Subject: A walking armchair for our festival sites

We stage outdoor festivals and want an armchair that carries one rider about on legs instead of wheels. It is an exhibit as much as a ride: people should see the legs at work from outside, and a steward keeps them two metres away. We need one a year.

The rider weighs up to 110 kg and steers with one hand, turns on the spot included. The chair should walk at 0.4 m/s or more on dry, dusty paving, with ramps to 1:12 and sills to 15 mm. We want half an hour of walking on a charge, from the 24 V wheelchair chargers that we own, which have three-pin XLR plugs. With the power off, or the rider's stop button pressed, it has to stand still, on a ramp too. If it rocks forward or back, something must catch it before it goes over.

To pass our gates and fit our van it may be 1.2 m long, 1.1 m wide and 1.35 m high, and weigh 120 kg empty. Riders sit down from the ground, so the seat may be 700 mm high at most, with at least 400 mm between the armrests. Their feet must ride clear of the ground. An armrest takes 700 N down or 400 N outward near the front of its pad, the backrest 560 N rearward, and the footrest 800 N.

A small sheet-metal and machine shop will build it. One chair can't pay for a die or a mould, and one fitter puts it together with hand tools. The same fitter has to be able to change worn leg parts.

## Design

## What the ride asks of the legs

At the brief's limits the laden chair is 120 + 110 = 230 kg, or 2,260 N.

- **Ramp:** 1:12 is 4.8 degrees, so the legs push with 2,260 × 0.083 = 188 N.
- **One toe:** four feet share the weight at 565 N each. As they share unevenly, I take 1,000 N.
- **Turn on the spot:** rubber on paving, at a friction of 0.9, drags each toe sideways with about 500 N. This sizes the legs and the drive.

## Choosing the walk

| Choice | Taken | Alternative, and why it loses |
|---|---|---|
| Foot motion | Jansen's bar linkage, one crank | A foot on a plain circle needs a radius of 88 mm for the same step, and heaves the rider by 88 × (1 − cos 60°) = 44 mm. Powered hips and knees need eight drives on four legs, and a balance control |
| Throws per bank | Three, 120 degrees apart | With two, each toe carries for half a turn, and the chair rises and falls by about 6 mm instead of 2 |
| Steering | One motor per bank | One motor for both can't turn the chair on the spot |
| Bank support | Hung outboard of a chassis side | A frame outside the legs hides them and adds width |

Each throw works a front and a rear leg, which makes twelve. With a 50 mm throw, a toe goes back about 153 mm in its third of a turn, so the chair advances 0.46 m a turn.

## Torque for a turn on the spot

In a third of a turn the chair swings by 0.153/0.37 = 0.41 rad, and toes 137 mm from the middle scrub 56 mm sideways. Per bank that is 1,015 N × 0.056 m × 3 / 2π = 27 Nm at the crank. The ramp needs only 7 Nm.

A 320 W wheelchair gearmotor gives 0.73 Nm at 4,200 rpm. Through its 32:1 worm at 75% that is 17.5 Nm, which is too little straight on the crank. An 08B chain, 13 to 27 teeth, raises it to 35 Nm at 63 rpm, or 0.48 m/s. The peak at 50 A is 98 Nm. The chain then pulls with 98/0.0547 = 1.8 kN.

The gearmotor's spring-applied brake holds 0.7 × 32 × 27/13 = 47 Nm at the crank without power.

## Legs that bear the sideways drag

Each foot and hip is a pair of 5 mm plates, 14.6 mm apart, with two layers of links between them. The drag puts 500 × 163/19.6 = 4.2 kN on each knee bush, or 52 MPa on 16 × 5 mm; these bushes bear 140. A toe that carries 1,000 N drags with 900: 94 MPa, but also 45 Nm of twist on the knee pin, whose clamped ends hold 35. They need a key or a stronger screw.

A single rocker inside the foot would twist, so the rocker is a fork of two 8 mm plates outside it, 27.4 mm apart. Its pins have spigots pressed into reamed seats, which take the shear without play. Screws only clamp the shoulders.

Dust rules out grease. PTFE-lined bushes run dry on stainless pins. Each toe has a 6 mm rubber tread, 44 mm wide.

## A crankshaft that comes apart

The couplers sweep across the crank's axis, so the shaft can't run straight through. I build it from journals, webs and crankpins on hexagons, 17 and 13 mm across flats, which set the phase. Screws pinch the slit webs, so one fitter can take a bank apart throw by throw.

Four 8 mm plates at a pitch of 72 mm hold a bearing each, on five M10 rods. With the outer and middle bays carrying, half the weight acts 233 mm outboard of the chassis side: 1,130 × 0.233 = 263 Nm, or 860 N over the 305 mm between upper and lowest rods. A cross bar 30 mm beside the lowest rods takes most of this pull.

## Rocking, and getting on

At full speed the chair carries ½ × 230 × 0.48² = 26 J. Each chassis side runs down to two skids, at the nose 35 mm and at the heel 20 mm above the ground. The heel therefore clears a 15 mm sill by 5 at most. At the foot of a 1:12 ramp it trails the rear toes by up to 217 mm and needs 217 × 0.083 = 18 mm; heave and tread can take the other 2. It must sit higher or further forward.

The batteries stand low between the sides, with the gearmotors above and behind them and the seat pan at 538 mm. The footrest folds up through 105 degrees, so that the rider stands on the ground between the noses to sit down.

An armrest is two 8 mm beams with a top plate screwed into both as their shear web. 700 N at 0.31 m from its two rods, 81 mm apart, load each rod with 2.7 kN.

## Power and cables

Both motors at their rating draw 640/0.8/24 = 33 A, so half an hour takes 17 Ah. Two 12 V, 35 Ah lead batteries give about 20 Ah at that rate. A bought wheelchair power module and joystick steer the chair, and an XLR socket sits on the rear panel.

The stop button is on the left arm. It ramps the drives down at 0.25 m/s², which takes 1.9 s and 0.46 m, and the contactor drops after 2.5 s. Arm cables run in clips under the arms and down the back; none crosses a driven joint. No plug fits another's socket.

## Pieces without dies or moulds

| Pieces | Material | Process, and what it asks |
|---|---|---|
| Leg, bank, chassis and chair plates | aluminium 6061-T6 | laser; flat outlines, seats reamed or milled afterwards |
| Couplers, crank webs | steel S355 | laser; web sockets broached through |
| Motor plates | mild steel S235 | laser, powder coated |
| Drive shafts, journals | 42CrMo4 | turned, hexagons milled, bearing seats ground |
| Crankpins | stainless 420 | as above, hardened for the bushes |
| Leg pins, hip axles | stainless 303 | turned |
| Bank spacers, chair tubes, cross bars | aluminium 6061-T6 | turned, or stock faced to length |
| Loose leg spacers, skids | acetal | turned, or cut from sheet |
| Toe shoes | 6061-T6 | milled in two set-ups, then cross-drilled |
| Toe treads | natural rubber | cut from sheet, bent |
| Pans, tray, panel, footrest, arm tops | aluminium 5052-H32 | laser, bent; inside radius one thickness, 8 mm on the arm tops |
| Chain guards | PA12 | printed from powder |
| Leg hoods | clear polycarbonate, 4 mm | routed, bent along a heated wire; inside radius two thicknesses |
| Cushions | plywood, foam, leather | routed; hide stretched and stapled |

Gearmotors, chain, bearings, bushes, electrics and screws are bought.

## Assembly and service

Legs are pinned together on the bench. The chassis sides are joined by tray, rear panel and cross bars; then each bank is stacked outward on its rods, one throw at a time, and its hood is lowered over it and screwed to the plates' horns. Nothing is pressed in place. The batteries slide in from the front. The chair, complete but for its arms, hooks into sloping slots in the sides; one front rod locks it, and the arms follow. For a worn leg, the fitter frees the arm cables, draws the front rod and lifts the chair off, then the hood; the outer plates come off down to the leg's bay.

## Check against the brief

| Target | Verdict |
|---|---|
| 110 kg rider | to be tested under load |
| Steered with one hand | met: one joystick |
| Turn on the spot | to be tested; 27 of 35 Nm on average |
| 0.4 m/s | met: 0.48, less some scrub |
| Ramps 1:12 | to be tested once the heel is moved; the drives suffice, but I estimate that it rocks on to its next feet from 6.5 degrees. Stopping downhill at 0.8 m/s² would act like 4.7 degrees more, 9.5 in all, and starting uphill at 0.5 m/s² would make 7.7. The power module is therefore set to 0.25 m/s² for both, which makes 6.3, and the contactor waits 2.5 s, as the stop alone takes 0.48/0.25 = 1.9. That leaves little to spare, so the 6.5 has to be worked out anew from the weighed chair |
| Sills 15 mm | to be tested |
| Half an hour | to be tested; about 36 minutes at full rating |
| XLR charger | met for chargers under 10 A, the module's fuse: three-pin socket |
| Stands without power | met: 47 Nm against 7 on average, and under 20 at any crank angle |
| Caught when rocking | to be tested; I estimate 92 J to tip it backward, against 26. A power cut closes both brakes at once, at up to 2 × 47 × 2π/0.46/230 = 5.6 m/s²; whether the noses catch that downhill has to be worked out first |
| 1.2 × 1.1 × 1.35 m | met: about 1.04 with the rear cable loop, 1.01 and 1.22 |
| 120 kg empty | to be weighed; planned at 100, perhaps 112, with 6.6 in the two hoods but without the props, switch and hood angles still to come |
| Seat 700 mm, 400 between arms | met: 633 and 458 |
| Feet clear of the ground | met: footrest at 212 mm |
| Armrest loads | to be tested; I estimate 75 MPa and 4 mm of sway at 400 N |
| Backrest 560 N | to be tested |
| Footrest 800 N | to be tested; about 90 MPa if the plate's whole length shares it |
| No die or mould | met |
| Hand tools, worn leg parts changed | to be tested; bushes, bearings and the legs' pressed pins need a hand press on the bench, which the buyer has still to agree to |

Trade-offs, and what they leave open:

- The legs are there to be seen, and they can crush a hand. The rider could reach them too, even from outside by leaning over an armrest, so a hood of clear polycarbonate covers each bank on top and all round, 10 mm clear of the legs' sweep fore and aft. It is open below, from 164 mm above the ground, and inboard at the middle, where the chassis side stands before it. A hand can still get in under its edge, so the steward is part of the design. He can't hold back the rider's: if a leaning rider reaches that low, to be tried with the drives off, the hood must come lower. The stop button comes late for a trapped hand: the chair takes 0.46 m to stop, in which the legs make a whole turn. The hood's sides also hang free, with a slot of 13 mm at each corner that a finger fits, and about 5 N at the foot of an end side push it into the legs. Each corner needs a clear angle outside, screwed to both sides. This need is missed.
- The bushes have no seals, and dust will wear them; how fast has to be tested.
- At the top of the lift the rocker is near its dead centre, which magnifies play at its stay up to five times. The hip plate then clears the rocker's stay by 4.7 mm when new, and perhaps by 1 at worst. At 4.7/5 = 0.9 mm of play they touch, so the fitter needs a wear limit below that.
- A 25 mm sill taken at speed may rear the chair over. The brief ends at 15 mm, so the steward must keep it off anything higher.
- The footrest is no step: a rider who stands on it tips the chair on to its nose skids. The noses need props that stand on the ground while riders get on and off, and a switch that keeps the drives off until they are up. This need is missed: the props' joint and lock, which must bear a standing rider, and the switch's place and circuit have still to be worked out.

## No rider yet: it can tip and trap fingers

The model that follows has neither the props nor their switch, nor the angles at the hoods' corners. All three hold up its release, as do the knee pins' hold, the heel's place and the catch after a power cut downhill.

design.py (build123d, millimetres) builds the pieces and their assembly, and ends with product, the parts list, where each made piece names the folder of its shop programs. Its other words: bodies: what moves as one, the first standing still; joins: how the copies of a body hold; joints: a tree, each at 0 in the pose drawn; stops: copies that meet at the end of a range; loops: pins that close a linkage; couples: gears, screws, belts and cables; cables: drawn only; order: each copy with the way it comes from, and how far; show: about six seconds of the product at work; carries: the load of its use; yearly: how many are made in a year; spec: the ratings, loads, sizes and flows of such a product; drives: what moves each axis; tools: tool points with their payload; balances: it walks, flies, swims or balances. Part 1 of 3:

FILE: design.py
"""Walking armchair: two banks of six Jansen legs, each bank cranked by a wheelchair gearmotor."""
import math
from collections import defaultdict

from build123d import *


# ---------------------------------------------------------------- sizes
# Linkage, in Jansen's ratios. O crank axis, A crankpin, B hip, C top joint, E outer joint, D and F knees, G toe.
THROW = 50
HIP_X, HIP_DROP = 126.7, 26
LEN_AC, LEN_AD = 166.7, 206.3
LEN_BC, LEN_BE, LEN_CE, LEN_BD = 138.3, 133.7, 186, 131
LEN_EF, LEN_DF, LEN_DG, LEN_FG = 131.3, 122.3, 163.3, 219
CRANK_Z = 307
BAYS, THROW_STEP = 3, 120
OUTER_THROW = {"right": -40, "left": -160}  # degrees above forward
KEY_ANGLE = OUTER_THROW["right"] + THROW_STEP  # of both drive shafts

# Legs: two plates with two layers of links between them, and the rocker as a fork round both.
# The fork carries the toe's sideways drag in a turn on the spot: 500 N put 52 MPa on the knee's bushes, which bear 140.
LEG_T, ROCKER_T, TIE_T = 5, 8, 12
BUSH_FLANGE, BUSH_LEN, BUSH_PRESS, END_PLAY, LEAD = 1, 7, 0.04, 0.15, 0.3
FORK_PLAY, HIP_PLAY = 0.4, 0.6  # a side; more than rolled plate varies, 0.25 at 5 mm and 0.35 at 8
LAYER = BUSH_LEN + 2 * END_PLAY
LEG_GAP = 2 * LAYER
FORK_START = -LEG_T - BUSH_FLANGE - FORK_PLAY
FORK_GAP = LEG_GAP - 2 * FORK_START
STAY_D, ROCKER_STAY, FOOT_STAY = 14, (92, -10.5), (-3, 40)
# That drag shears each end of the knee pin with 2.8 kN and twists it with 25 N m, and shears the stays with 2 kN. Their spigots are pressed into reamed seats,
# which take the shear at 60 MPa or less, without play. Flanged 10.9 screws, M8 at 18 kN and M6 at 11, clamp the shoulders: the knee holds 35 N m
KNEE_SEAT, KNEE_BORE, STAY_SEAT, STAY_PRESS, SPIGOT_SHORT = 11, 8.1, 9, 0.03, 0.5
PIN_D, PIN_SEAT, AXLE_D, AXLE_SEAT, RUN_PLAY = 10, 12, 16, 18, 0.05
PIN_BOLT_HOLE, TOP_COLLAR = 6.1, 15
EYE_R, BIG_EYE_R, HIP_EYE_R, KNEE_R = 12, 15, 17, 14
LINK_W, TIE_W, LEG_RIM = 16, 24, 18
HIP_ARCH, SHIN_BOW, LEG_HOLLOW, COUPLER_HOLLOW = 155, 235, 600, 310  # radii of the curved edges

# Toes: a rubber tread round a shoe that is wider than the foot; 1000 N press it in by 1.5 mm, at 1.5 MPa
TOE_R, TOE_W, TOE_BACK, TOE_LEAN, TIP_R, TOE_BOLT_PITCH = 22, 44, 22.5, 4, 9, 24
TREAD_T, TREAD_SKIRT, TREAD_TAB, TREAD_SCREW, TREAD_END, TREAD_TAP = 6, 2, 13, 12, 21, 13
SHOE_R, SHOE_LEAN, SHOE_MOUTH, SHOE_PLAY = TOE_R - TREAD_T, 28, 36, 0.4

# Banks. Spigots on all spacers and axles locate the plates; the rods are drawn up to 20 N m.
FRAME_T, BAY_PITCH, BANK_OUT = 8, 72, 477
# A plate's outer face is the datum of its spot faces and of its bearing's lip, so that pitch and crank float hold on plate from 7.65 to 8.35 thick
SPOT_D, CLAMPED_T = 21, 7.5
SPIGOT_SEAT, SPIGOT_PLAY, SPIGOT_LEN, SPIGOT_LEAD = 12, 0.02, 3.5, 0.2  # H7/f7
SPOT_DEPTH = FRAME_T - CLAMPED_T
BAY_W = BAY_PITCH - CLAMPED_T
HORN, HORN_R = (86, 132), 22
KEEL_DROP, KEEL_R = 173, 19
BANK_ROD_LEN, ROD_HOLE, SPACER_D = 346, 10.2, 20
BANK_WINDOWS = [(116, 45, 76), (56, -12, 46)]  # x, z from the crank axis, diameter
KEEL_WINDOW, KEEL_SLOT = (-56, 58), (-127, 48, 16)
# A clear hood over each bank keeps hands off from above and from the sides, but its corners are still open by 13 mm. The legs sweep out to 371 fore and aft and up to 432, and their bolts reach in to 252.6 from the chair's middle;
# the rods' nuts reach out to 499.5. It rests on flats on the plates' horns, and its inner side leaves a gap for the drive spacers
HOOD_T, HOOD_R, HOOD_X, HOOD_YS, HOOD_DEPTH, HOOD_GAP = 4, 8, 385, (243, 506), 300, 145
HOOD_SEAT = HORN[1] + HORN_R - 0.5
HOOD_Y, HOOD_Z = sum(HOOD_YS) / 2, CRANK_Z + HOOD_SEAT + HOOD_T
HOOD_SCREWS = [(x, BANK_OUT - k * BAY_PITCH - FRAME_T / 2 - HOOD_Y) for k in range(BAYS) for x in (-HORN[0], HORN[0])]

# Crankshaft, built up on hexagons that set the throws. Each web stops on two shoulders and is slit at both ends:
# an M6 10.9 screw at 11 kN pinches each hexagon with 20 kN, which keeps it seated past the peak torque
WEB_T, WEB_W, WEB_SLIT, WEB_LEAD = 11.5, 32, 1.5, 0.4
JOURNAL_HEX, CRANKPIN_HEX, HEX_PLAY = 17, 13, 0.03
HEX_LEN = WEB_T - 0.2
PINCH_OFF, WEB_RIM = 5, 11.5  # from a socket's flat to its screw, and to the web's end
CRANKPIN_LEAD = 1
CRANKPIN_HALF = LEG_GAP + CRANKPIN_LEAD
WEB_GAP = BAY_W / 2 - CRANKPIN_HALF - WEB_T
# Bearings 6804-2RS C3: pressed on their k5 journals on the bench, sliding in H7 seats.
# The crank floats between the lip in the chassis side and those in the bank plates
BEARING_BORE, BEARING_D, BEARING_W, BEARING_LIP, CRANK_FLOAT = 20, 32, 7, 29, 0.5
JOURNAL_D, SEAT_D, SEAT_LEAD, COLLAR_D = BEARING_BORE + 0.01, BEARING_D + 0.01, 0.5, 23.5
COLLAR_LEN = WEB_GAP - SPOT_DEPTH - CRANK_FLOAT
WEB_SHOULDER = CRANK_FLOAT + FRAME_T + WEB_GAP
RING_LEN = WEB_SHOULDER - BEARING_W

# Chassis
CHASSIS_IN = 160
CHASSIS_OUT = CHASSIS_IN + FRAME_T
DRIVE_GAP = BANK_OUT - BAYS * BAY_PITCH - CLAMPED_T - CHASSIS_OUT
PAN_T, TRAY_T, FOOTREST_T, ARM_TOP_T = 2, 3, 4, 5  # bent sheet; the inside radius equals the thickness, but on the arm top
SEAT_Z = 538
# Each side runs down to two skids: the nose's catches a chair that pitches forward, and the heel's, between the rear legs, a chair that rears
NOSE, HEEL = (387, 35), (-265, 20)  # middle, and height above the ground
SKID_PITCH, SKID_R, SKID_PROUD, SKID_T, SKID_SCREW, RUNNER_R = 30, 20, 5, 8, 2, 16
SKID_SCREWS = [(x + end * SKID_PITCH / 2, z + SKID_R + SKID_SCREW) for x, z in (NOSE, HEEL) for end in (-1, 1)]
RUNNER_HALF = SKID_PITCH / 2 + RUNNER_R
NOSE_RUNNER, HEEL_RUNNER = ([(x + end * RUNNER_HALF, z + SKID_PROUD, RUNNER_R) for end in (-1, 1)] for x, z in (NOSE, HEEL))
CHASSIS_OUTLINE = [(-376, 203, 6), (HEEL[0] - RUNNER_HALF, 173, 10), *HEEL_RUNNER, (-150, 110, 120), (270, 110, 120), *NOSE_RUNNER, (NOSE[0] + RUNNER_HALF, 212, 10), (300, 240, 120),
                   (215, 440, 150), (196, SEAT_Z - PAN_T, 12), (-232, SEAT_Z - PAN_T, 12), (-226, 420, 60), (-322, 318, 300)]
CHASSIS_WINDOWS = [(-130, 365, 84), (-160, 212, 70), (165, 212, 70), (170, 365, 64), (-110, 488, 44), (60, 494, 44), (362, 124, 62), (266, 170, 62), (-240, 118, 62)]
TRAY_Z, TRAY_X, TRAY_TABS, TRAY_SCREW_Z = 122, (-6, 186), [(18, 180)], 143  # 198 between its lips
TRAY_SCREWS, TRAY_LIP, MAT_T, CLAMP_W, CLAMP_PLAY = [35, 100, 165], 22, 3, 60, 0.5
PANEL_X, PANEL_Z, PANEL_TOP, PANEL_FLANGE = -229, (172, 356), (90, 432), 60
PANEL_SCREWS = [(-260, 343), (-252, 292), (-260, 232), (-277, 186)]
# Two bars tie the sides together: one ahead of the tray, and one beside the keel rods, where the banks pull the sides apart
CROSS_BARS, BAR_TAP, BAR_DRILL = [(240, 126), (-30, CRANK_Z - KEEL_DROP)], 20, 27
FOOTREST_X, FOOTREST_Z, FOOTREST_FLANGE, TOE_LIP, TOE_LIP_ANGLE = (305, 560), 212, 28, 36, 60
# The footrest folds up under the seat's edge, as a wheelchair's does: the rider stands on the ground between the chassis' noses to sit down or get up.
# Folded, its weight lies 8 degrees past centre. Each side has three like pins: the pivot, and a stop for each end of the swing
FOOTREST_FOLD, FOOTREST_EAR, EAR_R, FOOTREST_STOP, FOOTREST_PIN_LEN, FOOTREST_PLAY = 105, (-20, 23), 14, 110, 16, 0.5

# Chain drive, ISO 606 08B-1
CHAIN_PITCH, CHAIN_LINKS, ROLLER_D, CHAIN_INNER, CHAIN_PLATE_H, CHAIN_PLATE_T = 12.7, 36, 8.5, 7.75, 11.8, 1.5
MOTOR_TEETH, CRANK_TEETH, TOOTH_W, SPROCKET_LEN = 13, 27, 7.2, 30
CHAIN_CENTRES, CHAIN_LEAN = 97.4, 70
CHAIN_OFF = 22  # from the chassis side to the chain's middle
MOTOR_SHAFT_D, MOTOR_KEY, DRIVE_SEAT_D, DRIVE_KEY, KEY_LEN = 17, 5, 22, 6, 28
MOTOR_BOLT, MOTOR_SLOT, MOTOR_PLATE = 26, 6, (100, 80, 22)
GUARD_RS, GUARD_WALL, GUARD_Z, GUARD_FOOT_T = (64, 49), 2.5, (3.5, 50), 5  # inside radii at the crank and at the motor
GUARD_FEET = [(0, 74), (48, 67)]  # along the chain, and across
WORM_OFFSET, WORM_DEPTH, WORM_RATIO = 40, 46, 32
MOTOR_D, MOTOR_X, BRAKE_END = 82, (-188, -58), -228

# Chair
CHAIR_T, RAIL_IN, RIB_GAP, SPINE_IN = 5, 235, 28.5, 88
RAIL_OUT = RAIL_IN + CHAIR_T
RIB_YS = (RAIL_IN - CHAIR_T, RAIL_IN - 2 * CHAIR_T - RIB_GAP)  # inner faces of the doubled outer rib
CHAIR_HOLE, TUBE_D, TUBE_BORE, TUBE_LEAD = 8.2, 20, 9, 1
ROD_PROUD = 7  # each end of a rod in its dome nut, which is 9.6 deep and still clamps a stack of the thinnest plate
SADDLE_D, SADDLE_W, SADDLE_LEAN, SADDLE_RUN = 15, 10, 40, 24  # the chair hooks into slots of the chassis sides, which rise to the rear
STUB_D, STUB_LEN, STUB_SEAT, STUB_SEAT_LEN = 11.9, 20, 12, 14  # the side tubes plug through the chassis into the seat tube
FRONT_ROD, REAR_ROD, PIVOT_ROD, TOP_ROD = (168, 488), (-206, 519), (-163, 567), (-298, 982)
RAIL_HOLES = [(-159, 480, 68), (-75, 493, 46), (5, 497, 37), (83, 497, 34)]
SEAT_X, SEAT_SCREWS, PAN_FLANGE, PAN_SCREW_DROP = (-138, 208), [-111 + 76 * k for k in range(4)], 24, 14
BACK_FOOT, BACK_LEAN = (-220, 610), 9  # the back's plane rises from here
BACK_LEN, BACK_TAB, BACK_SCREWS = 435, (160, 355), [185, 272, 334]
HEAD_START, HEAD_LEN, HEAD_SCREWS = 478, 128, [16, 52, 94]
RIB_HOLES = [(-243, 479, 36), (-265, 562, 78), (-281, 657, 62), (-288, 733, 48), (-291, 797, 38), (-293, 853, 28), (-297, 905, 20)]
SPINE_HOLES = [(-272, 575, 64), (-292, 660, 58), (-303, 745, 56), (-311, 825, 50), (-319, 898, 44), (-327, 955, 32), (-329, 1035, 26)]
ARM_AT, ARM_DROOP, ARM_LEN = (-236, 722), 3, 436
ARM_RODS = [(-19, -13), (-2, -92)]
ARM_HOLES = [(32, -42, 68), (110, -32, 52), (171, -26, 40), (217, -20, 29), (257, -16, 21)]
ARM_W, ARM_T = 50, 8
ARM_GAP, ARM_OUT = ARM_W - 2 * ARM_T, RAIL_IN + ARM_W
# The top plate is screwed into both beams' upper edges, between their holes, and is their shear web.
# 400 N sideways at the pad's front sway an arm by 4 mm, at 75 MPa; the arm rods are drawn up to 20 N m
ARM_SCREWS, ARM_TAP, ARM_DRILL, ARM_SINK = [60, 73, 86, 142, 196, 239, 273, 422], 9, 12, 9.2
ARM_TOP_SCREWS = [(x, side * (ARM_W - ARM_T) / 2) for side in (-1, 1) for x in ARM_SCREWS]
ARM_TOP_W, ARM_TOP_START, ARM_TAB, ARM_TAB_ANGLE, ARM_TAB_R = 62, 8, 96, 72, 8
ARM_PAD_START, ARM_PAD_SCREWS, POD_X, POD_SCREWS, POD_CABLE = 82, [30, 230], (356, 428), [(366, 0), (416, 0)], 392

# Cushions: side profile, width and edge radius; foam on plywood under a hide
HIDE_T, BOARD_T, HIDE_WRAP, T_NUT_HOLE = 1.2, 12, 16, 6.5
FOLD_W, FOLD_DEPTH, FOLD_RISE = 2, 0.4, 38  # the creases where the hide is folded in at the corners
STAPLE, STAPLE_WIRE, STAPLE_INSET, STAPLE_PITCH = (10, 8), 0.6, 10, 110
SEAT_PAD = ([(0, 0), (352, 0), (352, 58), (308, 92), (190, 95), (0, 72)], 460, 24)
BACK_PAD = ([(0, 0), (BACK_LEN + 6, 0), (BACK_LEN + 6, 46), (0, 42)], 444, 18)
HEAD_PAD = ([(0, 0), (HEAD_LEN, 0), (HEAD_LEN, 56), (0, 50)], 2 * (SPINE_IN + CHAIR_T), 16)
ARM_PAD = ([(0, 0), (268, 0), (268, 36), (0, 39)], 58, 15)
SEAT_FIXINGS = [(x, y) for x in (50, 300) for y in (-120, 120)]
BACK_FIXINGS = [(x, y) for x in (65, 320) for y in (-145, 145)]
HEAD_FIXINGS = [(34, -45), (34, 45), (HEAD_LEN - 34, -45), (HEAD_LEN - 34, 45)]

# Electrics
BATTERY, BATTERY_GAP, TERMINAL, BATTERY_ROD_LEN = (197, 132, 165), 9, (75, 45), 205  # BCI U1, the largest case
MODULE, MODULE_Z, MODULE_SCREWS = (90, 150, 46), 380, [(0, -82), (0, 82)]
# y, the nose's width and height, the side of its clipped corner, and the plug. No plug enters another's socket, however it is turned:
# of the three small ones the narrower is the higher, and a rib parts each power socket into two rooms too short for any of them.
SOCKETS = {"right motor": (-55, 26, 10, 1, "Motor plug"), "joystick": (-31, 10, 14, 1, "Bus plug"), "battery": (-7, 24, 12, 1, "Battery plug"),
           "charge": (16, 8, 16, -1, "Charge plug"), "stop": (31, 6, 18, -1, "Stop plug"), "left motor": (55, 26, 10, -1, "Left motor plug")}
SOCKET_Z, SOCKET_WALL, PLUG_NOSE, PLUG_BODY = 29, 2, 14, 22
BREAKER_AT, BREAKER_SCREW, BREAKER_STUD = (225, 70), 30, 12  # height, y
CHARGE_AT, XLR_HOLE, XLR_FLANGE, XLR_DEPTH = (225, -70), 24, (31, 26, 2), 27  # IEC 61076-2-103 three-pin socket in a D-size cut-out
XLR_SCREWS = [(-12, -9.5), (12, 9.5)]
GROMMETS, GROMMET_HOLE, CABLE_SLOT = [(335, -114), (335, 114), (262, SOCKETS["battery"][0]), (235, SOCKETS["charge"][0])], 25, 10
LEAD_D, CHARGE_D = 8, 6  # 16 mm2, and three cores of 1.5 mm2
BUS_D, CLIP_T, CLIP_W, CLIP_LOOP, PANEL_CLIP, TIE_Y = 5, 1, 12, (10, 4), (205, 21), 150


# ---------------------------------------------------------------- plane geometry
def polar(length, angle, start=(0, 0)):
    return (start[0] + length * math.cos(math.radians(angle)), start[1] + length * math.sin(math.radians(angle)))


def heading(p, q):
    return math.degrees(math.atan2(q[1] - p[1], q[0] - p[0]))


def meet(p, r, q, s, side):
    """The point r from p and s from q, to the left (1) or right (-1) of the line from p to q."""
    d = math.dist(p, q)
    return polar(r, heading(p, q) + side * math.degrees(math.acos((r * r + d * d - s * s) / (2 * r * d))), p)


def turned(point, angle, start):
    return polar(math.hypot(*point), heading((0, 0), point) + angle, start)


def leg_joints(throw):
    """A rear leg's joints about the crank axis, with the throw at that angle."""
    a, b = polar(THROW, throw), (-HIP_X, -HIP_DROP)
    c, d = meet(b, LEN_BC, a, LEN_AC, 1), meet(b, LEN_BD, a, LEN_AD, -1)
    e = meet(b, LEN_BE, c, LEN_CE, 1)
    return dict(A=a, B=b, C=c, D=d, E=e, F=meet(e, LEN_EF, d, LEN_DF, -1))


def belt(*lobes):
    """A face drawn anticlockwise round circles (centre, radius, bow). A negative radius is a hollow; bow is the radius of the edge to the next circle, 0 if straight."""
    spans = []
    for (p, r, bow), (q, s, _) in zip(lobes, lobes[1:] + lobes[:1]):
        if bow:
            hub = meet(p, abs(bow - r), q, abs(bow - s), math.copysign(1, bow))
            normals = [heading(hub, c) + (180 if bow < 0 else 0) for c in (p, q)]
        else:
            normals = [heading(p, q) - math.degrees(math.acos((r - s) / math.dist(p, q)))] * 2
        spans.append((polar(r, normals[0], p), polar(s, normals[1], q), normals))
    with BuildSketch(mode=Mode.PRIVATE) as face:
        with BuildLine():
            for (p, r, bow), before, (start, end, normals) in zip(lobes, spans[-1:] + spans, spans):
                sweep = (normals[0] - before[2][1]) % 360 - (360 if r < 0 else 0)
                ThreePointArc(before[1], polar(r, before[2][1] + sweep / 2, p), start)
                RadiusArc(start, end, -bow) if bow else Line(start, end)
        make_face()
    return face.sketch


def rounded(corners):
    """A face through corners (x, y, radius)."""
    with BuildSketch(mode=Mode.PRIVATE) as face:
        with BuildLine():
            FilletPolyline([c[:2] for c in corners], radius=[c[2] for c in corners], close=True)
        make_face()
    return face.sketch


def mouths(part, *diameters):
    """The rims of a part's holes of those diameters."""
    return part.edges().filter_by(GeomType.CIRCLE).filter_by(lambda e: any(abs(2 * e.radius - d) < 1e-6 for d in diameters) and e.is_closed)


def plate(outline, thickness, holes, windows=(), seats=()):
    """A flat plate on z = 0 with round holes (x, y, diameter) and windows. Holes of the diameters in seats have a lead-in on both faces."""
    with BuildPart() as part:
        with BuildSketch():
            add(outline)
            for x, y, d in holes:
                with Locations((x, y)):
                    Circle(d / 2, mode=Mode.SUBTRACT)
            for window in windows:
                add(window, mode=Mode.SUBTRACT)
        extrude(amount=thickness)
        if seats:
            chamfer(mouths(part, *seats), LEAD)
    return part.part


def revolved(*profile):
    """A round piece about z from its half section (diameter, z)."""
    with BuildPart(mode=Mode.PRIVATE) as part:
        with BuildSketch(Plane.XZ):
            Polygon(*[(d / 2, z) for d, z in profile], align=None)
        revolve(axis=Axis.Z)
    return part.part


def tube(d, bore, length, edge=0.3):
    return revolved((bore, 0), (d - 2 * edge, 0), (d, edge), (d, length - edge), (d - 2 * edge, length), (bore, length))


def spigoted(d, length, bore=ROD_HOLE, spigot=SPIGOT_SEAT - SPIGOT_PLAY, reach=SPIGOT_LEN):
    """A tube round a rod or screw, so long between the shoulders of its two spigots"""
    end = [(bore, -reach), (spigot - 2 * LEAD, -reach), (spigot, LEAD - reach), (spigot, 0), (d - 2 * LEAD, 0), (d, LEAD)]
    return revolved(*end, *[(a, length - z) for a, z in end[::-1]])


def on_back(up, behind=0):
    """A point so far up the back's plane and so far behind it."""
    return turned((up, behind), 90 + BACK_LEAN, BACK_FOOT)


def on_arm(along, up=0):
    return turned((along, up), -ARM_DROOP, ARM_AT)


ON_BASE = (Align.CENTER, Align.CENTER, Align.MIN)
UNDER = (Align.CENTER, Align.CENTER, Align.MAX)
BANK_RODS = [(-HORN[0], HORN[1]), HORN, (-HIP_X, -HIP_DROP), (HIP_X, -HIP_DROP), (0, -KEEL_DROP)]
BACK_RODS = [*(on_arm(*p) for p in ARM_RODS), TOP_ROD]
CHASSIS_SCREWS = [*[(x, TRAY_SCREW_Z) for x in TRAY_SCREWS], *PANEL_SCREWS]
FOOTREST_HALF, FOOTREST_PIN_D = CHASSIS_IN - BUSH_FLANGE - FOOTREST_PLAY, AXLE_D - RUN_PLAY
FOOTREST_PIVOT = (FOOTREST_X[0] + FOOTREST_EAR[0], FOOTREST_Z - FOOTREST_T + FOOTREST_EAR[1])
FOOTREST_STOPS = {angle: turned((FOOTREST_STOP, off - FOOTREST_EAR[1]), angle, FOOTREST_PIVOT) for angle, off in ((0, -FOOTREST_PIN_D / 2), (FOOTREST_FOLD, FOOTREST_FLANGE + FOOTREST_PIN_D / 2))}
MOTOR_AT = polar(CHAIN_CENTRES, CHAIN_LEAN, (0, CRANK_Z))
MOTOR_BOLTS = [(x, y) for x in (-MOTOR_BOLT, MOTOR_BOLT) for y in (-MOTOR_BOLT, MOTOR_BOLT)]
HIP_C, HIP_E = (LEN_BC, 0), meet((0, 0), LEN_BE, (LEN_BC, 0), LEN_CE, 1)
FOOT_F, FOOT_G = (LEN_DF, 0), meet((0, 0), LEN_DG, (LEN_DF, 0), LEN_FG, 1)
TOE = polar(TOE_BACK, heading(FOOT_G, (0, 0)) + TOE_LEAN, FOOT_G)
SHOE_ANGLE = heading(TOE, (0, 0)) + SHOE_LEAN
TOE_BOLTS = [TOE, polar(TOE_BOLT_PITCH, SHOE_ANGLE, TOE)]


# ---------------------------------------------------------------- legs
def make_hip_plate():
    """Its lower edge is hollow, to clear the rocker stay at the top of the lift, where play and wear throw the rocker furthest"""
    outline = belt(((0, 0), HIP_EYE_R, 0), (HIP_C, EYE_R, HIP_ARCH), (HIP_E, EYE_R + 1, -LEG_HOLLOW))
    window = belt(((20, 20), 14, 0), ((112, 17), 12, HIP_ARCH - LEG_RIM), ((24, 107), 12, 0))
    return plate(outline, LEG_T, [(0, 0, AXLE_SEAT), (*HIP_C, PIN_BOLT_HOLE), (*HIP_E, PIN_BOLT_HOLE)], [window], [AXLE_SEAT])


def make_foot_plate():
    outline = belt(((0, 0), KNEE_R, -LEG_HOLLOW), (FOOT_F, KNEE_R, SHIN_BOW), (TOE, TIP_R, -LEG_HOLLOW))
    window = belt(((21, 21), 10, 0), ((99, 20), 10, SHIN_BOW - LEG_RIM), ((12, 107), 11, 0))
    return plate(outline, LEG_T, [(0, 0, AXLE_SEAT), (*FOOT_STAY, STAY_SEAT), *[(*p, PIN_BOLT_HOLE) for p in (FOOT_F, *TOE_BOLTS)]], [window], [AXLE_SEAT, STAY_SEAT])


def shoe_outline():
    """About the toe's centre; x runs up the foot."""
    top = TOE_BOLT_PITCH + 7
    with BuildSketch(mode=Mode.PRIVATE) as outline:
        Circle(SHOE_R)
        Rectangle(top, 2 * SHOE_R, align=(Align.MIN, Align.CENTER))
        fillet(outline.vertices().group_by(Axis.X)[-1], 10)
    return outline.sketch


def shoe_mouth():
    """The room for a foot plate's tip, which the sole cups."""
    r, reach = TIP_R + SHOE_PLAY, 60
    roots = [polar(r, side * (90 + SHOE_MOUTH)) for side in (1, -1)]
    with BuildSketch(mode=Mode.PRIVATE) as mouth:
        with BuildLine():
            ThreePointArc(roots[0], (-r, 0), roots[1])
            Polyline(roots[1], polar(reach, -SHOE_MOUTH, roots[1]), polar(reach, SHOE_MOUTH, roots[0]), roots[0])
        make_face()
        Rectangle(reach, reach, align=(Align.MIN, Align.CENTER))
    return mouth.sketch


def make_toe_shoe():
    """Its tongue is bolted between the foot plates, and its sole stands out on both sides under their tips"""
    with BuildPart() as shoe:
        extrude(shoe_outline(), TOE_W / 2, both=True)
        for side in (-1, 1):
            extrude(Pos(0, 0, side * LEG_GAP / 2) * shoe_mouth(), TOE_W, dir=(0, 0, side), mode=Mode.SUBTRACT)
        with Locations((0, 0), (TOE_BOLT_PITCH, 0)):
            Hole(PIN_BOLT_HOLE / 2)
        with Locations(Plane((TREAD_SCREW, 0, 0), z_dir=(0, 1, 0))):
            Hole(2.1)
        with Locations([Plane((TREAD_SCREW, side * SHOE_R, 0), z_dir=(0, side, 0)) for side in (-1, 1)]):
            Cylinder(2.5, TREAD_TAP, align=UNDER, mode=Mode.SUBTRACT)  # M5
    return shoe.part


def tread_plan(x):
    """One end of the tread's strip, which leaves the sole at x; its tab lies between the foot plates."""
    half = [(x, TOE_W / 2), (x + TREAD_SKIRT, TOE_W / 2), (x + TREAD_SKIRT + 4, TREAD_TAB / 2), (x + TREAD_END, TREAD_TAB / 2)]
    with BuildSketch(mode=Mode.PRIVATE) as plan:
        Polygon(*[(a, -b) for a, b in half], *half[::-1], align=None)
        with Locations((x + TREAD_SCREW, 0)):
            Circle(2.75, mode=Mode.SUBTRACT)
    return plan.sketch


def make_toe_pad():
    """Conveyor rubber of 70 Shore A, glued round the shoe's sole and screwed at both ends"""
    with BuildPart() as pad:
        with BuildSketch():
            Circle(TOE_R)
            Circle(SHOE_R, mode=Mode.SUBTRACT)
            split(bisect_by=Plane.YZ, keep=Keep.BOTTOM)
        extrude(amount=TOE_W / 2, both=True)
        for side in (-1, 1):
            extrude(Plane.XZ.offset(-side * SHOE_R) * tread_plan(0), TREAD_T, dir=(0, side, 0))
    return pad.part


def link(length, width, thickness, *seats):
    eyes = [(x, seat, BIG_EYE_R if seat == AXLE_SEAT else EYE_R) for x, seat in zip((0, length), seats)]
    with BuildPart() as part:
        with BuildSketch() as outline:
            Rectangle(length, width, align=(Align.MIN, Align.CENTER))
            for x, _, r in eyes:
                with Locations((x, 0)):
                    Circle(r)
            if width < 2 * EYE_R:
                fillet([v for v in outline.vertices() if abs(abs(v.Y) - width / 2) < 1e-6], 20)
            for x, seat, _ in eyes:
                with Locations((x, 0)):
                    Circle(seat / 2, mode=Mode.SUBTRACT)
        extrude(amount=thickness)
        chamfer(mouths(part, *seats), LEAD)
    return part.part


def make_upper_coupler():
    return link(LEN_AC, LINK_W, LEG_T, AXLE_SEAT, PIN_SEAT)


def make_lower_coupler():
    """Bowed, so that it passes under the hip plates' eyes at the top of the lift, wherever the end play lets it run"""
    crank_end, knee_end = (0, 0), (LEN_AD, 0)
    outline = belt((crank_end, BIG_EYE_R, -COUPLER_HOLLOW), (knee_end, BIG_EYE_R, LEG_HOLLOW))
    return plate(outline, LEG_T, [(*crank_end, AXLE_SEAT), (*knee_end, AXLE_SEAT)], seats=[AXLE_SEAT])


def make_rocker():
    """One side of the fork; two are pressed and bolted together on the knee pin and the rocker stay."""
    outline = belt(((0, 0), KNEE_R, -LEG_HOLLOW), (ROCKER_STAY, EYE_R, 0), ((LEN_BD, 0), KNEE_R, -LEG_HOLLOW))
    return plate(outline, ROCKER_T, [(0, 0, AXLE_SEAT), (*ROCKER_STAY, STAY_SEAT), (LEN_BD, 0, KNEE_SEAT)], seats=[AXLE_SEAT, STAY_SEAT, KNEE_SEAT])


def make_tie_link():
    return link(LEN_EF, TIE_W, TIE_T, PIN_SEAT, PIN_SEAT)


def make_joint_sleeve():
    """The bolt clamps it between the two plates, and the bushes run on it"""
    return tube(PIN_D - RUN_PLAY, PIN_BOLT_HOLE, LEG_GAP)


def make_top_sleeve():
    """Its collar fills the layer beside the upper coupler"""
    d = PIN_D - RUN_PLAY
    return revolved((PIN_BOLT_HOLE, 0), (TOP_COLLAR - 0.6, 0), (TOP_COLLAR, 0.3), (TOP_COLLAR, LAYER), (d, LAYER), (d, LEG_GAP - 0.3), (d - 0.6, LEG_GAP), (PIN_BOLT_HOLE, LEG_GAP))


# Diameter, length between the shoulders, bore, and the spigots' diameter and length
PRESSED_PINS = {"Knee pin": (AXLE_D - RUN_PLAY, FORK_GAP, KNEE_BORE, KNEE_SEAT + STAY_PRESS, ROCKER_T - SPIGOT_SHORT),
                "Rocker stay": (STAY_D, FORK_GAP, PIN_BOLT_HOLE, STAY_SEAT + STAY_PRESS, ROCKER_T - SPIGOT_SHORT),
                "Foot stay": (STAY_D, LEG_GAP, PIN_BOLT_HOLE, STAY_SEAT + STAY_PRESS, LEG_T - SPIGOT_SHORT)}


def make_knee_pin():
    """Fast in the fork; the foot and the lower coupler run on it"""
    return spigoted(*PRESSED_PINS["Knee pin"])


def make_rocker_stay():
    return spigoted(*PRESSED_PINS["Rocker stay"])


def make_foot_stay():
    return spigoted(*PRESSED_PINS["Foot stay"])


def make_hip_axle():
    return spigoted(AXLE_D - RUN_PLAY, BAY_W)


FORK_SIDES = (FORK_START - ROCKER_T, FORK_START + FORK_GAP)
# From and to along their pins; loose there, they keep the links in their layers
LEG_SPACERS = {"Long hip spacer": (HIP_PLAY - BAY_W / 2, FORK_SIDES[0] - BUSH_FLANGE - END_PLAY),
               "Short hip spacer": (FORK_SIDES[1] + ROCKER_T + BUSH_FLANGE + END_PLAY, BAY_W / 2 - HIP_PLAY),
               "Knee spacer": (LAYER + END_PLAY, LEG_GAP - END_PLAY)}


def spacer_length(name):
    start, end = LEG_SPACERS[name]
    return round(end - start, 2)


def make_long_hip_spacer():
    return tube(SPACER_D, AXLE_D + 0.1, spacer_length("Long hip spacer"))


def make_knee_spacer():
    return tube(SPACER_D, AXLE_D + 0.1, spacer_length("Knee spacer"))


def make_short_hip_spacer():
    """Too thin to hold in a collet, so it is cut from sheet"""
    with BuildSketch() as outline:
        Circle(SPACER_D / 2)
    return plate(outline.sketch, spacer_length("Short hip spacer"), [(0, 0, AXLE_D + 0.3)])


def bush(bore, seat, length):
    """Wrapped bush to ISO 3547, with the bore that it has once pressed into an H7 seat; the flange lies under z = 0."""
    d, flange, end = seat + BUSH_PRESS, seat + 6, length - BUSH_FLANGE
    return revolved((bore, 0.5 - BUSH_FLANGE), (bore + 1, -BUSH_FLANGE), (flange, -BUSH_FLANGE), (flange, 0), (d, 0), (d, end - LEAD), (d - 2 * LEAD, end), (bore + 2 * LEAD, end), (bore, end - LEAD))


# ---------------------------------------------------------------- bank frame and crankshaft
def with_seats(blank, at, from_top, spot_depth=0):
    """6804 seat, 32 H7, with a lip behind the outer ring, and round it the five spigots' seats, spot-faced so deep"""
    with BuildPart() as part:
        add(blank)
        with Locations((*at, FRAME_T - BEARING_W if from_top else 0)):
            Cylinder(SEAT_D / 2, BEARING_W, align=ON_BASE, mode=Mode.SUBTRACT)
        chamfer(part.edges(Select.LAST).filter_by(GeomType.CIRCLE).sort_by(Axis.Z)[-1 if from_top else 0], SEAT_LEAD)
        if spot_depth:
            with Locations((*at, FRAME_T)), Locations(BANK_RODS):
                Cylinder(SPOT_D / 2, spot_depth, align=UNDER, mode=Mode.SUBTRACT)
        rims = mouths(part, SPIGOT_SEAT).filter_by(lambda e: any(math.dist((e.arc_center.X - at[0], e.arc_center.Y - at[1]), p) < 1 for p in BANK_RODS))
        chamfer(rims if spot_depth else rims.group_by(Axis.Z)[-1 if from_top else 0], SPIGOT_LEAD)
    return part.part


def bank_plate_blank():
    half = [((0, -KEEL_DROP), KEEL_R, 0), ((78, -104), -52, 0), ((148, -23), 27, 205), (HORN, HORN_R, 0)]
    other = [((-p[0], p[1]), r, before[2]) for (p, r, _), before in zip(half[:0:-1], half[-2::-1])]
    with BuildSketch() as outline:
        add(belt(*half, ((0, 79), -73, 0), *other))
        Circle(BEARING_D / 2 + 5)  # boss round the bearing
        fillet([v for v in outline.vertices() if abs(math.hypot(v.X, v.Y) - BEARING_D / 2 - 5) < 1e-4 and v.Y > 0], 10)
    with BuildSketch() as slot:
        with Locations((0, KEEL_SLOT[0])):
            SlotOverall(*KEEL_SLOT[1:], rotation=90)
    holes = [(side * x, y, d) for x, y, d in BANK_WINDOWS for side in (-1, 1)] + [(0, *KEEL_WINDOW), (0, 0, BEARING_LIP)]
    return plate(outline.sketch, FRAME_T, holes + [(*p, SPIGOT_SEAT) for p in BANK_RODS], [slot.sketch])


def make_bank_plate():
    """Its horns have flats on top, tapped for the leg hood's screws"""
    with BuildPart() as part:
        add(with_seats(bank_plate_blank(), (0, 0), True, SPOT_DEPTH))
        with Locations([Plane((x, HOOD_SEAT, FRAME_T / 2), z_dir=(0, 1, 0)) for x in (-HORN[0], HORN[0])]):
            Cylinder(8, 2, align=ON_BASE, mode=Mode.SUBTRACT)
            Cylinder(2, ARM_TAP, align=UNDER, mode=Mode.SUBTRACT)  # M4
            Cylinder(1.65, ARM_DRILL, align=UNDER, mode=Mode.SUBTRACT)
    return part.part


def make_leg_hood():
    """Bent down on all four sides; y points outboard"""
    bend = HOOD_R + HOOD_T
    end, half = HOOD_X - bend, (HOOD_YS[1] - HOOD_YS[0]) / 2 - bend
    flap = half - 2
    sides = [(Plane((-end, half, 0), x_dir=(0, 1, 0), z_dir=(1, 0, 0)), 2 * end),
             *[(Plane((x, -half, 0), x_dir=(0, -1, 0), z_dir=(-1, 0, 0)), end - HOOD_GAP) for x in (end, -HOOD_GAP)],
             (Plane((end, flap, 0), x_dir=(1, 0, 0), z_dir=(0, -1, 0)), 2 * flap),
             (Plane((-end, -flap, 0), x_dir=(-1, 0, 0), z_dir=(0, 1, 0)), 2 * flap)]
    with BuildPart() as part:
        with BuildSketch():
            Rectangle(2 * end, 2 * half)
            with Locations(HOOD_SCREWS):
                Circle(2.5, mode=Mode.SUBTRACT)
        extrude(amount=-HOOD_T)
        for start, length in sides:
            add(flange(HOOD_T, HOOD_DEPTH, start, length, inside=HOOD_R))
    return part.part


def make_bay_spacer():
    return spigoted(SPACER_D, BAY_W)


def make_drive_spacer():
    return spigoted(SPACER_D, DRIVE_GAP)


WEB_SOCKETS = [(0, JOURNAL_HEX, -1), (THROW, CRANKPIN_HEX, 1)]  # place, across flats, the way its slit runs
PINCH_XS = [x + way * (flats / 2 + PINCH_OFF) for x, flats, way in WEB_SOCKETS]
WEB_ENDS = [x + way * (flats / 2 + WEB_RIM) for x, flats, way in WEB_SOCKETS]


def web_outline():
    return rounded([(x, side * WEB_W / 2, 1.5) for x, side in zip((*WEB_ENDS, *WEB_ENDS[::-1]), (-1, -1, 1, 1))])


def make_crank_web():
    with BuildPart() as web:
        extrude(web_outline(), WEB_T)
        for x, flats, _ in WEB_SOCKETS:
            with BuildSketch():
                with Locations((x, 0)):
                    RegularPolygon(flats / 2, 6, major_radius=False, rotation=30)
            extrude(amount=WEB_T, mode=Mode.SUBTRACT)
        chamfer([e for face in web.faces().filter_by(Plane.XY) for socket in face.inner_wires() for e in socket.edges()], WEB_LEAD)
        for (x, flats, way), screw in zip(WEB_SOCKETS, PINCH_XS):
            with Locations((x + way * (flats / 2 + WEB_RIM / 2), 0, WEB_T / 2)):
                Box(WEB_RIM + 2, WEB_SLIT, WEB_T, mode=Mode.SUBTRACT)
            with Locations(Plane((screw, 0, WEB_T / 2), z_dir=(0, 1, 0))):
                Cylinder(3.3, WEB_W / 2, align=ON_BASE, mode=Mode.SUBTRACT)
                Hole(3)  # M6
    return web.part


def hex_end(flats, shoulder, way):
    """Half section of the round stub that a hexagon is milled on, from the shoulder to its chamfered tip."""
    d, tip = round(flats / math.cos(math.pi / 6) - 0.3, 1), shoulder + way * HEX_LEN
    return [(d, shoulder), (d, tip - way * 0.5), (d - 1, tip), (0, tip)]


def shaft(profile, hexagons):
    """A turned shaft with hexagons (across flats, shoulder, way) milled on its ends."""
    with BuildPart() as part:
        add(revolved(*profile))
        for flats, shoulder, way in hexagons:
            with BuildSketch(Plane.XY.offset(shoulder)):
                Circle(flats)
                RegularPolygon((flats - HEX_PLAY) / 2, 6, major_radius=False, rotation=30, mode=Mode.SUBTRACT)
            extrude(amount=way * WEB_T, mode=Mode.SUBTRACT)
    return part.part


CRANKPIN_HEXES = [(CRANKPIN_HEX, -CRANKPIN_HALF, -1), (CRANKPIN_HEX, CRANKPIN_HALF, 1)]  # a cone leads from each up to the running face
CRANKPIN_PROFILE = [*hex_end(*CRANKPIN_HEXES[0])[::-1], (AXLE_D - RUN_PLAY, -LEG_GAP), (AXLE_D - RUN_PLAY, LEG_GAP), *hex_end(*CRANKPIN_HEXES[1])]
JOURNAL_HEXES = [(JOURNAL_HEX, -COLLAR_LEN, -1), (JOURNAL_HEX, WEB_SHOULDER, 1)]
JOURNAL_COLLAR = [*hex_end(*JOURNAL_HEXES[0])[::-1], (COLLAR_D, -COLLAR_LEN), (COLLAR_D, 0), (JOURNAL_D, 0)]
JOURNAL_PROFILE = [*JOURNAL_COLLAR, (JOURNAL_D, WEB_SHOULDER - 0.3), *hex_end(*JOURNAL_HEXES[1])]
END_LEN, END_TAP = BEARING_W - 0.2, 14
END_PROFILE = [*JOURNAL_COLLAR, (JOURNAL_D, END_LEN - 0.5), (JOURNAL_D - 1, END_LEN), (0, END_LEN)]
SPROCKET_START = CHAIN_OFF - TOOTH_W / 2
DRIVE_SHOULDER = DRIVE_GAP - SPOT_DEPTH - CRANK_FLOAT
DRIVE_HEXES = [(JOURNAL_HEX, DRIVE_SHOULDER + WEB_SHOULDER, 1)]
DRIVE_PROFILE = [(0, -BEARING_W), (JOURNAL_D - 1, -BEARING_W), (JOURNAL_D, 0.5 - BEARING_W), (JOURNAL_D, 0), (COLLAR_D, 0), (COLLAR_D, SPROCKET_START),
                 (DRIVE_SEAT_D - 0.02, SPROCKET_START), (DRIVE_SEAT_D - 0.02, DRIVE_SHOULDER - 0.3), (DRIVE_SEAT_D - 0.62, DRIVE_SHOULDER), (JOURNAL_D, DRIVE_SHOULDER),
                 (JOURNAL_D, DRIVE_HEXES[0][1] - 0.3), *hex_end(*DRIVE_HEXES[0])]
KEY_MIDDLE, KEYSEAT_FLOOR = SPROCKET_START + SPROCKET_LEN / 2, {DRIVE_KEY: 7.5, MOTOR_KEY: 5.5}  # DIN 6885


def make_crankpin():
    return shaft(CRANKPIN_PROFILE, CRANKPIN_HEXES)


def make_journal():
    return shaft(JOURNAL_PROFILE, JOURNAL_HEXES)


def make_end_journal():
    with BuildPart() as part:
        add(shaft(END_PROFILE, JOURNAL_HEXES[:1]))
        with Locations((0, 0, END_LEN)):
            Cylinder(4, END_TAP, align=UNDER, mode=Mode.SUBTRACT)  # M8
            Cylinder(3.4, 40, align=UNDER, mode=Mode.SUBTRACT)
    return part.part


def key(size):
    """DIN 6885 A, lying in its keyseat on the +x side of a shaft along z."""
    with BuildPart(mode=Mode.PRIVATE) as part:
        with BuildSketch(Plane.YZ.offset(KEYSEAT_FLOOR[size])):
            with Locations((0, KEY_MIDDLE)):
                SlotOverall(KEY_LEN, size, rotation=90)
        extrude(amount=size)
    return part.part


def make_drive_shaft():
    with BuildPart() as part:
        add(shaft(DRIVE_PROFILE, DRIVE_HEXES))
        add(key(DRIVE_KEY), mode=Mode.SUBTRACT)
    return part.part


def make_bearing_ring():
    """Between a bearing's inner ring and the next web."""
    return tube(COLLAR_D, BEARING_BORE + 0.1, RING_LEN)


# ---------------------------------------------------------------- chassis
def chassis_blank():
    holes = [(x, CRANK_Z + z, SPIGOT_SEAT) for x, z in BANK_RODS] + [(*FRONT_ROD, STUB_SEAT + 0.1), (0, CRANK_Z, BEARING_LIP), (*MOTOR_AT, 32)]
    holes += [(*turned((x, side * y), CHAIN_LEAN, (0, CRANK_Z)), 5) for x, y in GUARD_FEET for side in (-1, 1)]  # M5
    holes += [(*p, CHAIR_HOLE) for p in (*CROSS_BARS, FOOTREST_PIVOT, *FOOTREST_STOPS.values())]
    with BuildSketch() as slots:  # the gearmotor slides in them to tension the chain
        with Locations(MOTOR_AT), Locations(MOTOR_BOLTS):
            SlotCenterToCenter(MOTOR_SLOT, 9, rotation=CHAIN_LEAN)
    with BuildSketch() as outline:
        add(rounded(CHASSIS_OUTLINE))
        with Locations(polar(30, 180 - SADDLE_LEAN, REAR_ROD)):
            SlotCenterToCenter(60, SADDLE_D + 0.1, rotation=-SADDLE_LEAN, mode=Mode.SUBTRACT)
        fillet(outline.vertices(Select.LAST).filter_by(lambda v: 15 < math.dist((v.X, v.Y), REAR_ROD) < 40), 1.5)
    return plate(outline.sketch, FRAME_T, holes + CHASSIS_WINDOWS + [(*p, 6.6) for p in (*CHASSIS_SCREWS, *SKID_SCREWS)], [slots.sketch])


def make_right_chassis_side():
    return with_seats(chassis_blank(), (0, CRANK_Z), True)


def make_left_chassis_side():
    return with_seats(chassis_blank(), (0, CRANK_Z), False)


def make_skid():
    """A wear pad on the inside of a chassis side's nose or heel; its sole lies on y = 0"""
    ends = (-SKID_PITCH / 2, SKID_PITCH / 2)
    return plate(belt(*[((x, SKID_R), SKID_R, 0) for x in ends]), SKID_T, [(x, SKID_R + SKID_SCREW, 6.6) for x in ends])


def make_motor_plate():
    with BuildSketch() as outline:
        RectangleRounded(*MOTOR_PLATE)
    return plate(outline.sketch, TRAY_T, [(0, 0, MOTOR_SHAFT_D + 5), *[(*p, 9) for p in MOTOR_BOLTS]])


def guard_half(side):
    """Half a cover over chain and sprockets, split along the chain's middle so that it comes off past the drive shaft"""
    def plan(grow):
        return belt(*[((x, 0), r + grow, 0) for x, r in zip((0, CHAIN_CENTRES), GUARD_RS)])

    low, high = GUARD_Z
    with BuildPart() as part:
        extrude(Pos(0, 0, low) * plan(GUARD_WALL), high - low + GUARD_WALL, dir=(0, 0, 1))
        fillet(part.edges().group_by(Axis.Z)[-1], GUARD_WALL)
        with BuildSketch(), Locations([(x, side * y) for x, y in GUARD_FEET]):
            RectangleRounded(18, 26, 4)
            Circle(2.75, mode=Mode.SUBTRACT)
        extrude(amount=GUARD_FOOT_T)
        extrude(plan(0), high, dir=(0, 0, 1), mode=Mode.SUBTRACT)
        Hole(DRIVE_SEAT_D / 2 + 2)
        split(bisect_by=Plane((0, side * 0.3, 0), z_dir=(0, side, 0)))
    return part.part


def make_chain_guard():
    return guard_half(1)


def make_mirrored_chain_guard():
    return guard_half(-1)


def flange(t, height, start, length, angle=90, inside=None):
    """A flange bent down from a web under z = 0. start: a plane on the web's upper face at the bend's beginning, x outward and z along the bend."""
    radii = (inside or t, (inside or t) + t)
    hub, outer = (0, -radii[1]), 90 - angle
    with BuildPart(mode=Mode.PRIVATE) as part:
        with BuildSketch(start):
            with BuildLine():
                for r in radii:
                    CenterArc(hub, r, outer, angle)
                root = [polar(r, outer, hub) for r in radii]
                Polyline(root[0], *[polar(height - radii[1], -angle, p) for p in root], root[1])
                Line((0, 0), (0, -t))
            make_face()
        extrude(amount=length)
    return part.part


def pan(t, x0, x1, half, tabs, depth, screws, screw_d, holes=(), web_half=None, extra=()):
    """Bent sheet: a web under z = 0, and flanges (from, to) whose outer faces lie at y = +-half, with screws (x, drop) through them."""
    edge = half - 2 * t
    with BuildPart() as part:
        with BuildSketch():
            with Locations(((x0 + x1) / 2, 0)):
                Rectangle(x1 - x0, 2 * (web_half or edge))
            for a, b in tabs:
                with Locations(((a + b) / 2, 0)):
                    Rectangle(b - a, 2 * edge)
            for x, y, d in holes:
                with Locations((x, y)):
                    Circle(d / 2, mode=Mode.SUBTRACT)
        extrude(amount=-t)
        for a, b in tabs:
            add(flange(t, depth, Plane((a, edge, 0), x_dir=(0, 1, 0), z_dir=(1, 0, 0)), b - a))
            add(flange(t, depth, Plane((b, -edge, 0), x_dir=(0, -1, 0), z_dir=(-1, 0, 0)), b - a))
        for more in extra:
            add(more)
        for x, drop in screws:
            with Locations(Plane((x, 0, -drop), z_dir=(0, 1, 0))):
                Hole(screw_d / 2)
    return part.part


BATTERY_X = sum(TRAY_X) / 2


def make_battery_tray():
    """Drawn upside down; its lips hold the batteries fore and aft"""
    half, t = CHASSIS_IN - 3 * TRAY_T, TRAY_T
    lip = half - 20
    lips = [flange(t, TRAY_LIP, Plane((TRAY_X[1], lip, 0), x_dir=(1, 0, 0), z_dir=(0, -1, 0)), 2 * lip),
            flange(t, TRAY_LIP, Plane((TRAY_X[0], -lip, 0), x_dir=(-1, 0, 0), z_dir=(0, 1, 0)), 2 * lip)]
    rise = TRAY_SCREW_Z - TRAY_Z + t
    return pan(t, *TRAY_X, CHASSIS_IN, TRAY_TABS, rise + 11, [(x, rise) for x in TRAY_SCREWS], 6.6, [(BATTERY_X, 0, 9)], half, lips)


BATTERIES_HALF = BATTERY[1] + BATTERY_GAP / 2


def make_battery_mat():
    with BuildSketch() as outline:
        RectangleRounded(TRAY_X[1] - TRAY_X[0], 2 * BATTERIES_HALF, 5)
    return plate(outline.sketch, MAT_T, [(0, 0, 9)])


def make_battery_clamp():
    """Drawn down on both batteries by one rod between them; its ends hold them sideways"""
    ends = (-CLAMP_W / 2, CLAMP_W / 2)
    return pan(TRAY_T, *ends, BATTERIES_HALF + CLAMP_PLAY + TRAY_T, [ends], 26, [], 0, [(0, 0, 9)])


def make_clamp_pad():
    """Under the clamp, whose bends it lifts clear of the cases' edges"""
    with BuildSketch() as outline:
        RectangleRounded(CLAMP_W, 2 * (BATTERIES_HALF + CLAMP_PLAY - TRAY_T), 5)
    return plate(outline.sketch, MAT_T, [(0, 0, 9)])


def make_rear_panel():
    """x is the height in the chair; the power module and the charging socket sit on its back and the breaker on its front."""
    holes = [(z, -y, GROMMET_HOLE) for z, y in GROMMETS] + [(BREAKER_AT[0], y - BREAKER_AT[1], d) for y, d in ((-BREAKER_SCREW, 5.5), (0, 14), (BREAKER_SCREW, 5.5))]
    holes += [(PANEL_CLIP[0], side * PANEL_CLIP[1], 5.5) for side in (-1, 1)]
    holes += [(CHARGE_AT[0] + x, -CHARGE_AT[1] - y, d) for x, y, d in ((0, 0, XLR_HOLE), *[(*p, 3.2) for p in XLR_SCREWS])]
    screws = [(MODULE_Z + x, y, 5.5) for x, y in MODULE_SCREWS]
    with BuildPart() as top:
        extrude(rounded([(PANEL_Z[1] - 5, -PANEL_TOP[0] - 5, 1), (PANEL_TOP[1], -PANEL_TOP[0] - 5, 12), (PANEL_TOP[1], PANEL_TOP[0] + 5, 12), (PANEL_Z[1] - 5, PANEL_TOP[0] + 5, 1)]), TRAY_T, dir=(0, 0, -1))
        for x, y, d in screws:
            with Locations((x, y)):
                Hole(d / 2)
    with BuildPart() as part:
        add(pan(TRAY_T, *PANEL_Z, CHASSIS_IN, [PANEL_Z], PANEL_FLANGE, [(z, PANEL_X - x) for x, z in PANEL_SCREWS], 6.6, holes, extra=[top.part]))
        with BuildSketch(Plane.XZ):  # the flanges follow the chassis' sloping edge
            Polygon((PANEL_Z[1], -PANEL_FLANGE), (PANEL_Z[1] - 22, -PANEL_FLANGE), (PANEL_Z[1], 20 - PANEL_FLANGE), align=None)
        extrude(amount=CHASSIS_IN, both=True, mode=Mode.SUBTRACT)
        with Locations(GROMMETS[:2]):  # the motors' leads drop in from above, plugs and all
            Box(PANEL_Z[1], CABLE_SLOT, 2 * TRAY_T, align=(Align.MIN, Align.CENTER, Align.CENTER), mode=Mode.SUBTRACT)
    return part.part


def make_cross_bar():
    length = 2 * CHASSIS_IN
    with BuildPart() as part:
        Cylinder(TUBE_D / 2, length, align=ON_BASE)
        chamfer(part.edges().filter_by(GeomType.CIRCLE), LEAD)
        with Locations(Pos(), Pos(0, 0, length) * Rot(180, 0, 0)):
            Cylinder(4, BAR_TAP, align=ON_BASE, mode=Mode.SUBTRACT)  # M8
            Cylinder(3.4, BAR_DRILL, align=ON_BASE, mode=Mode.SUBTRACT)
    return part.part

def footrest_blank():
    """Drawn upside down, with its toe lip. Its sides turn up too, and run back into two ears for the pivot's bushes."""
    x0, x1 = FOOTREST_X
    half, eye = FOOTREST_HALF - 3 * FOOTREST_T, (FOOTREST_PIVOT[0], -FOOTREST_EAR[1])
    holes = [(x, y, 24) for x in (x0 + 60, x0 + 130, x0 + 200) for y in (-105, -35, 35, 105)]
    lip = flange(FOOTREST_T, TOE_LIP, Plane((x1, half - 4, 0), x_dir=(1, 0, 0), z_dir=(0, -1, 0)), 2 * half - 8, TOE_LIP_ANGLE)
    root_r = (FOOTREST_FLANGE - FOOTREST_EAR[1] + EAR_R) / 2
    ear = plate(belt((eye, EAR_R, 0), ((x0 + 2 * root_r, root_r - FOOTREST_FLANGE), root_r, 0)), FOOTREST_T, [(*eye, AXLE_SEAT)])
    ears = [Plane.XZ.offset(y) * ear for y in (-FOOTREST_HALF, FOOTREST_HALF - FOOTREST_T)]
    with BuildPart() as part:
        add(pan(FOOTREST_T, x0, x1, FOOTREST_HALF, [(x0, x1 - 8)], FOOTREST_FLANGE, [], 0, holes, half, [lip, *ears]))
        fillet([e for e in part.edges() if abs(e.length - FOOTREST_T) < 1e-6 and e.center().X > x1 - 9 and e.center().Z < 5 - FOOTREST_FLANGE], 6)
    return part.part


def make_footrest():
    with BuildPart() as part:
        add(footrest_blank())
        chamfer(mouths(part, AXLE_SEAT).filter_by(lambda e: abs(e.arc_center.Y) > FOOTREST_HALF - 1), LEAD)
    return part.part


def make_footrest_pin():
    """An M8 screw clamps it to the inside of a chassis side"""
    return tube(FOOTREST_PIN_D, CHAIR_HOLE, FOOTREST_PIN_LEN)


# ---------------------------------------------------------------- chair
def make_seat_rail():
    outline = belt(((-173, 474), 48, 0), ((-10, 164), -300, 0), (FRONT_ROD, 47, 0), ((-96, 576), -40, 0), ((-181, 566), 40, 0))
    holes = [(*p, CHAIR_HOLE) for p in (FRONT_ROD, REAR_ROD, PIVOT_ROD)] + [(x, SEAT_Z - PAN_SCREW_DROP, 5.5) for x in SEAT_SCREWS]
    return plate(outline, CHAIR_T, holes + RAIL_HOLES)


def rib_foot():
    """The lower front of every back rib, anticlockwise: past the rear rod, round the pivot and into the back's plane."""
    return [(-192, 516, 30), (-136, 562, 17), (-160, 594, 17), (*on_back(-12, PAN_T), 10)]


def make_back_rib():
    outline = rounded([(-216, 418, 14), *rib_foot(), (*on_back(416, PAN_T), 8), (-309, 1020, 10), (-328, 830, 2000), (-335, 490, 165)])
    holes = [(*p, CHAIR_HOLE) for p in (REAR_ROD, PIVOT_ROD, *BACK_RODS)] + [(*on_back(up, PAN_SCREW_DROP), 5.5) for up in BACK_SCREWS]
    return plate(outline, CHAIR_T, holes + RIB_HOLES)


def make_spine():
    """One of the two tall inner ribs that carry the headrest."""
    top = HEAD_START + HEAD_LEN - 4
    outline = rounded([(-225, 462, 25), *rib_foot(), (*on_back(HEAD_START - 20, PAN_T), 1), (*on_back(HEAD_START - 10), 1), (*on_back(top), 4), (*on_back(top - 4, 32), 14), (-358, 900, 2500), (-334, 500, 110)])
    holes = [(*p, CHAIR_HOLE) for p in (REAR_ROD, PIVOT_ROD, *BACK_RODS)] + [(*on_back(HEAD_START + up, PAN_SCREW_DROP), 5.5) for up in HEAD_SCREWS]
    return plate(outline, CHAIR_T, holes + SPINE_HOLES)


TUBES = {"Seat tube": 2 * CHASSIS_IN, "Spine tube": 2 * SPINE_IN, "Back tube": RIB_YS[1] - SPINE_IN - CHAIR_T, "Side tube": RAIL_IN - CHASSIS_OUT, "Rib tube": RIB_GAP, "Arm tube": ARM_GAP}


def make_seat_tube():
    """Counterbored at both ends for the side tubes' stubs."""
    length = TUBES["Seat tube"]
    with BuildPart() as part:
        add(tube(TUBE_D, TUBE_BORE, length))
        with Locations(Pos(), Pos(0, 0, length) * Rot(180, 0, 0)):
            Cylinder(STUB_SEAT / 2, STUB_SEAT_LEN, align=ON_BASE, mode=Mode.SUBTRACT)
    return part.part


def make_spine_tube():
    return tube(TUBE_D, TUBE_BORE, TUBES["Spine tube"])


def make_back_tube():
    return tube(TUBE_D, TUBE_BORE, TUBES["Back tube"])


def make_side_tube():
    length = TUBES["Side tube"]
    return revolved((TUBE_BORE, -STUB_LEN), (STUB_D - TUBE_LEAD, -STUB_LEN), (STUB_D, TUBE_LEAD / 2 - STUB_LEN), (STUB_D, 0), (TUBE_D - 2 * LEAD, 0), (TUBE_D, LEAD),
                    (TUBE_D, length - TUBE_LEAD), (TUBE_D - 2 * TUBE_LEAD, length), (TUBE_BORE, length))


SADDLE_AT = CHASSIS_IN + FRAME_T / 2 - SPINE_IN - CHAIR_T


def make_saddle_tube():
    """A back tube whose groove rides in the chassis side's slot"""
    with BuildPart() as part:
        add(tube(TUBE_D, TUBE_BORE, TUBES["Back tube"]))
        with Locations((0, 0, SADDLE_AT - SADDLE_W / 2)):
            add(ring(TUBE_D + 1, SADDLE_D, SADDLE_W), mode=Mode.SUBTRACT)
    return part.part


def make_rib_tube():
    return tube(TUBE_D, TUBE_BORE, TUBES["Rib tube"])


def make_arm_tube():
    return tube(TUBE_D, TUBE_BORE, TUBES["Arm tube"])


def make_seat_pan():
    holes = [(SEAT_X[0] + x, y, 5.5) for x, y in SEAT_FIXINGS]
    return pan(PAN_T, *SEAT_X, RAIL_IN, [(SEAT_X[0], SEAT_SCREWS[-1] + 25)], PAN_FLANGE, [(x, PAN_SCREW_DROP) for x in SEAT_SCREWS], 5.5, holes, RAIL_IN - 4 * PAN_T)


def make_back_pan():
    holes = [(*p, 5.5) for p in BACK_FIXINGS]
    return pan(PAN_T, 0, BACK_LEN, RIB_YS[0], [BACK_TAB], PAN_FLANGE, [(x, PAN_SCREW_DROP) for x in BACK_SCREWS], 5.5, holes, RIB_YS[0] - 5 * PAN_T)
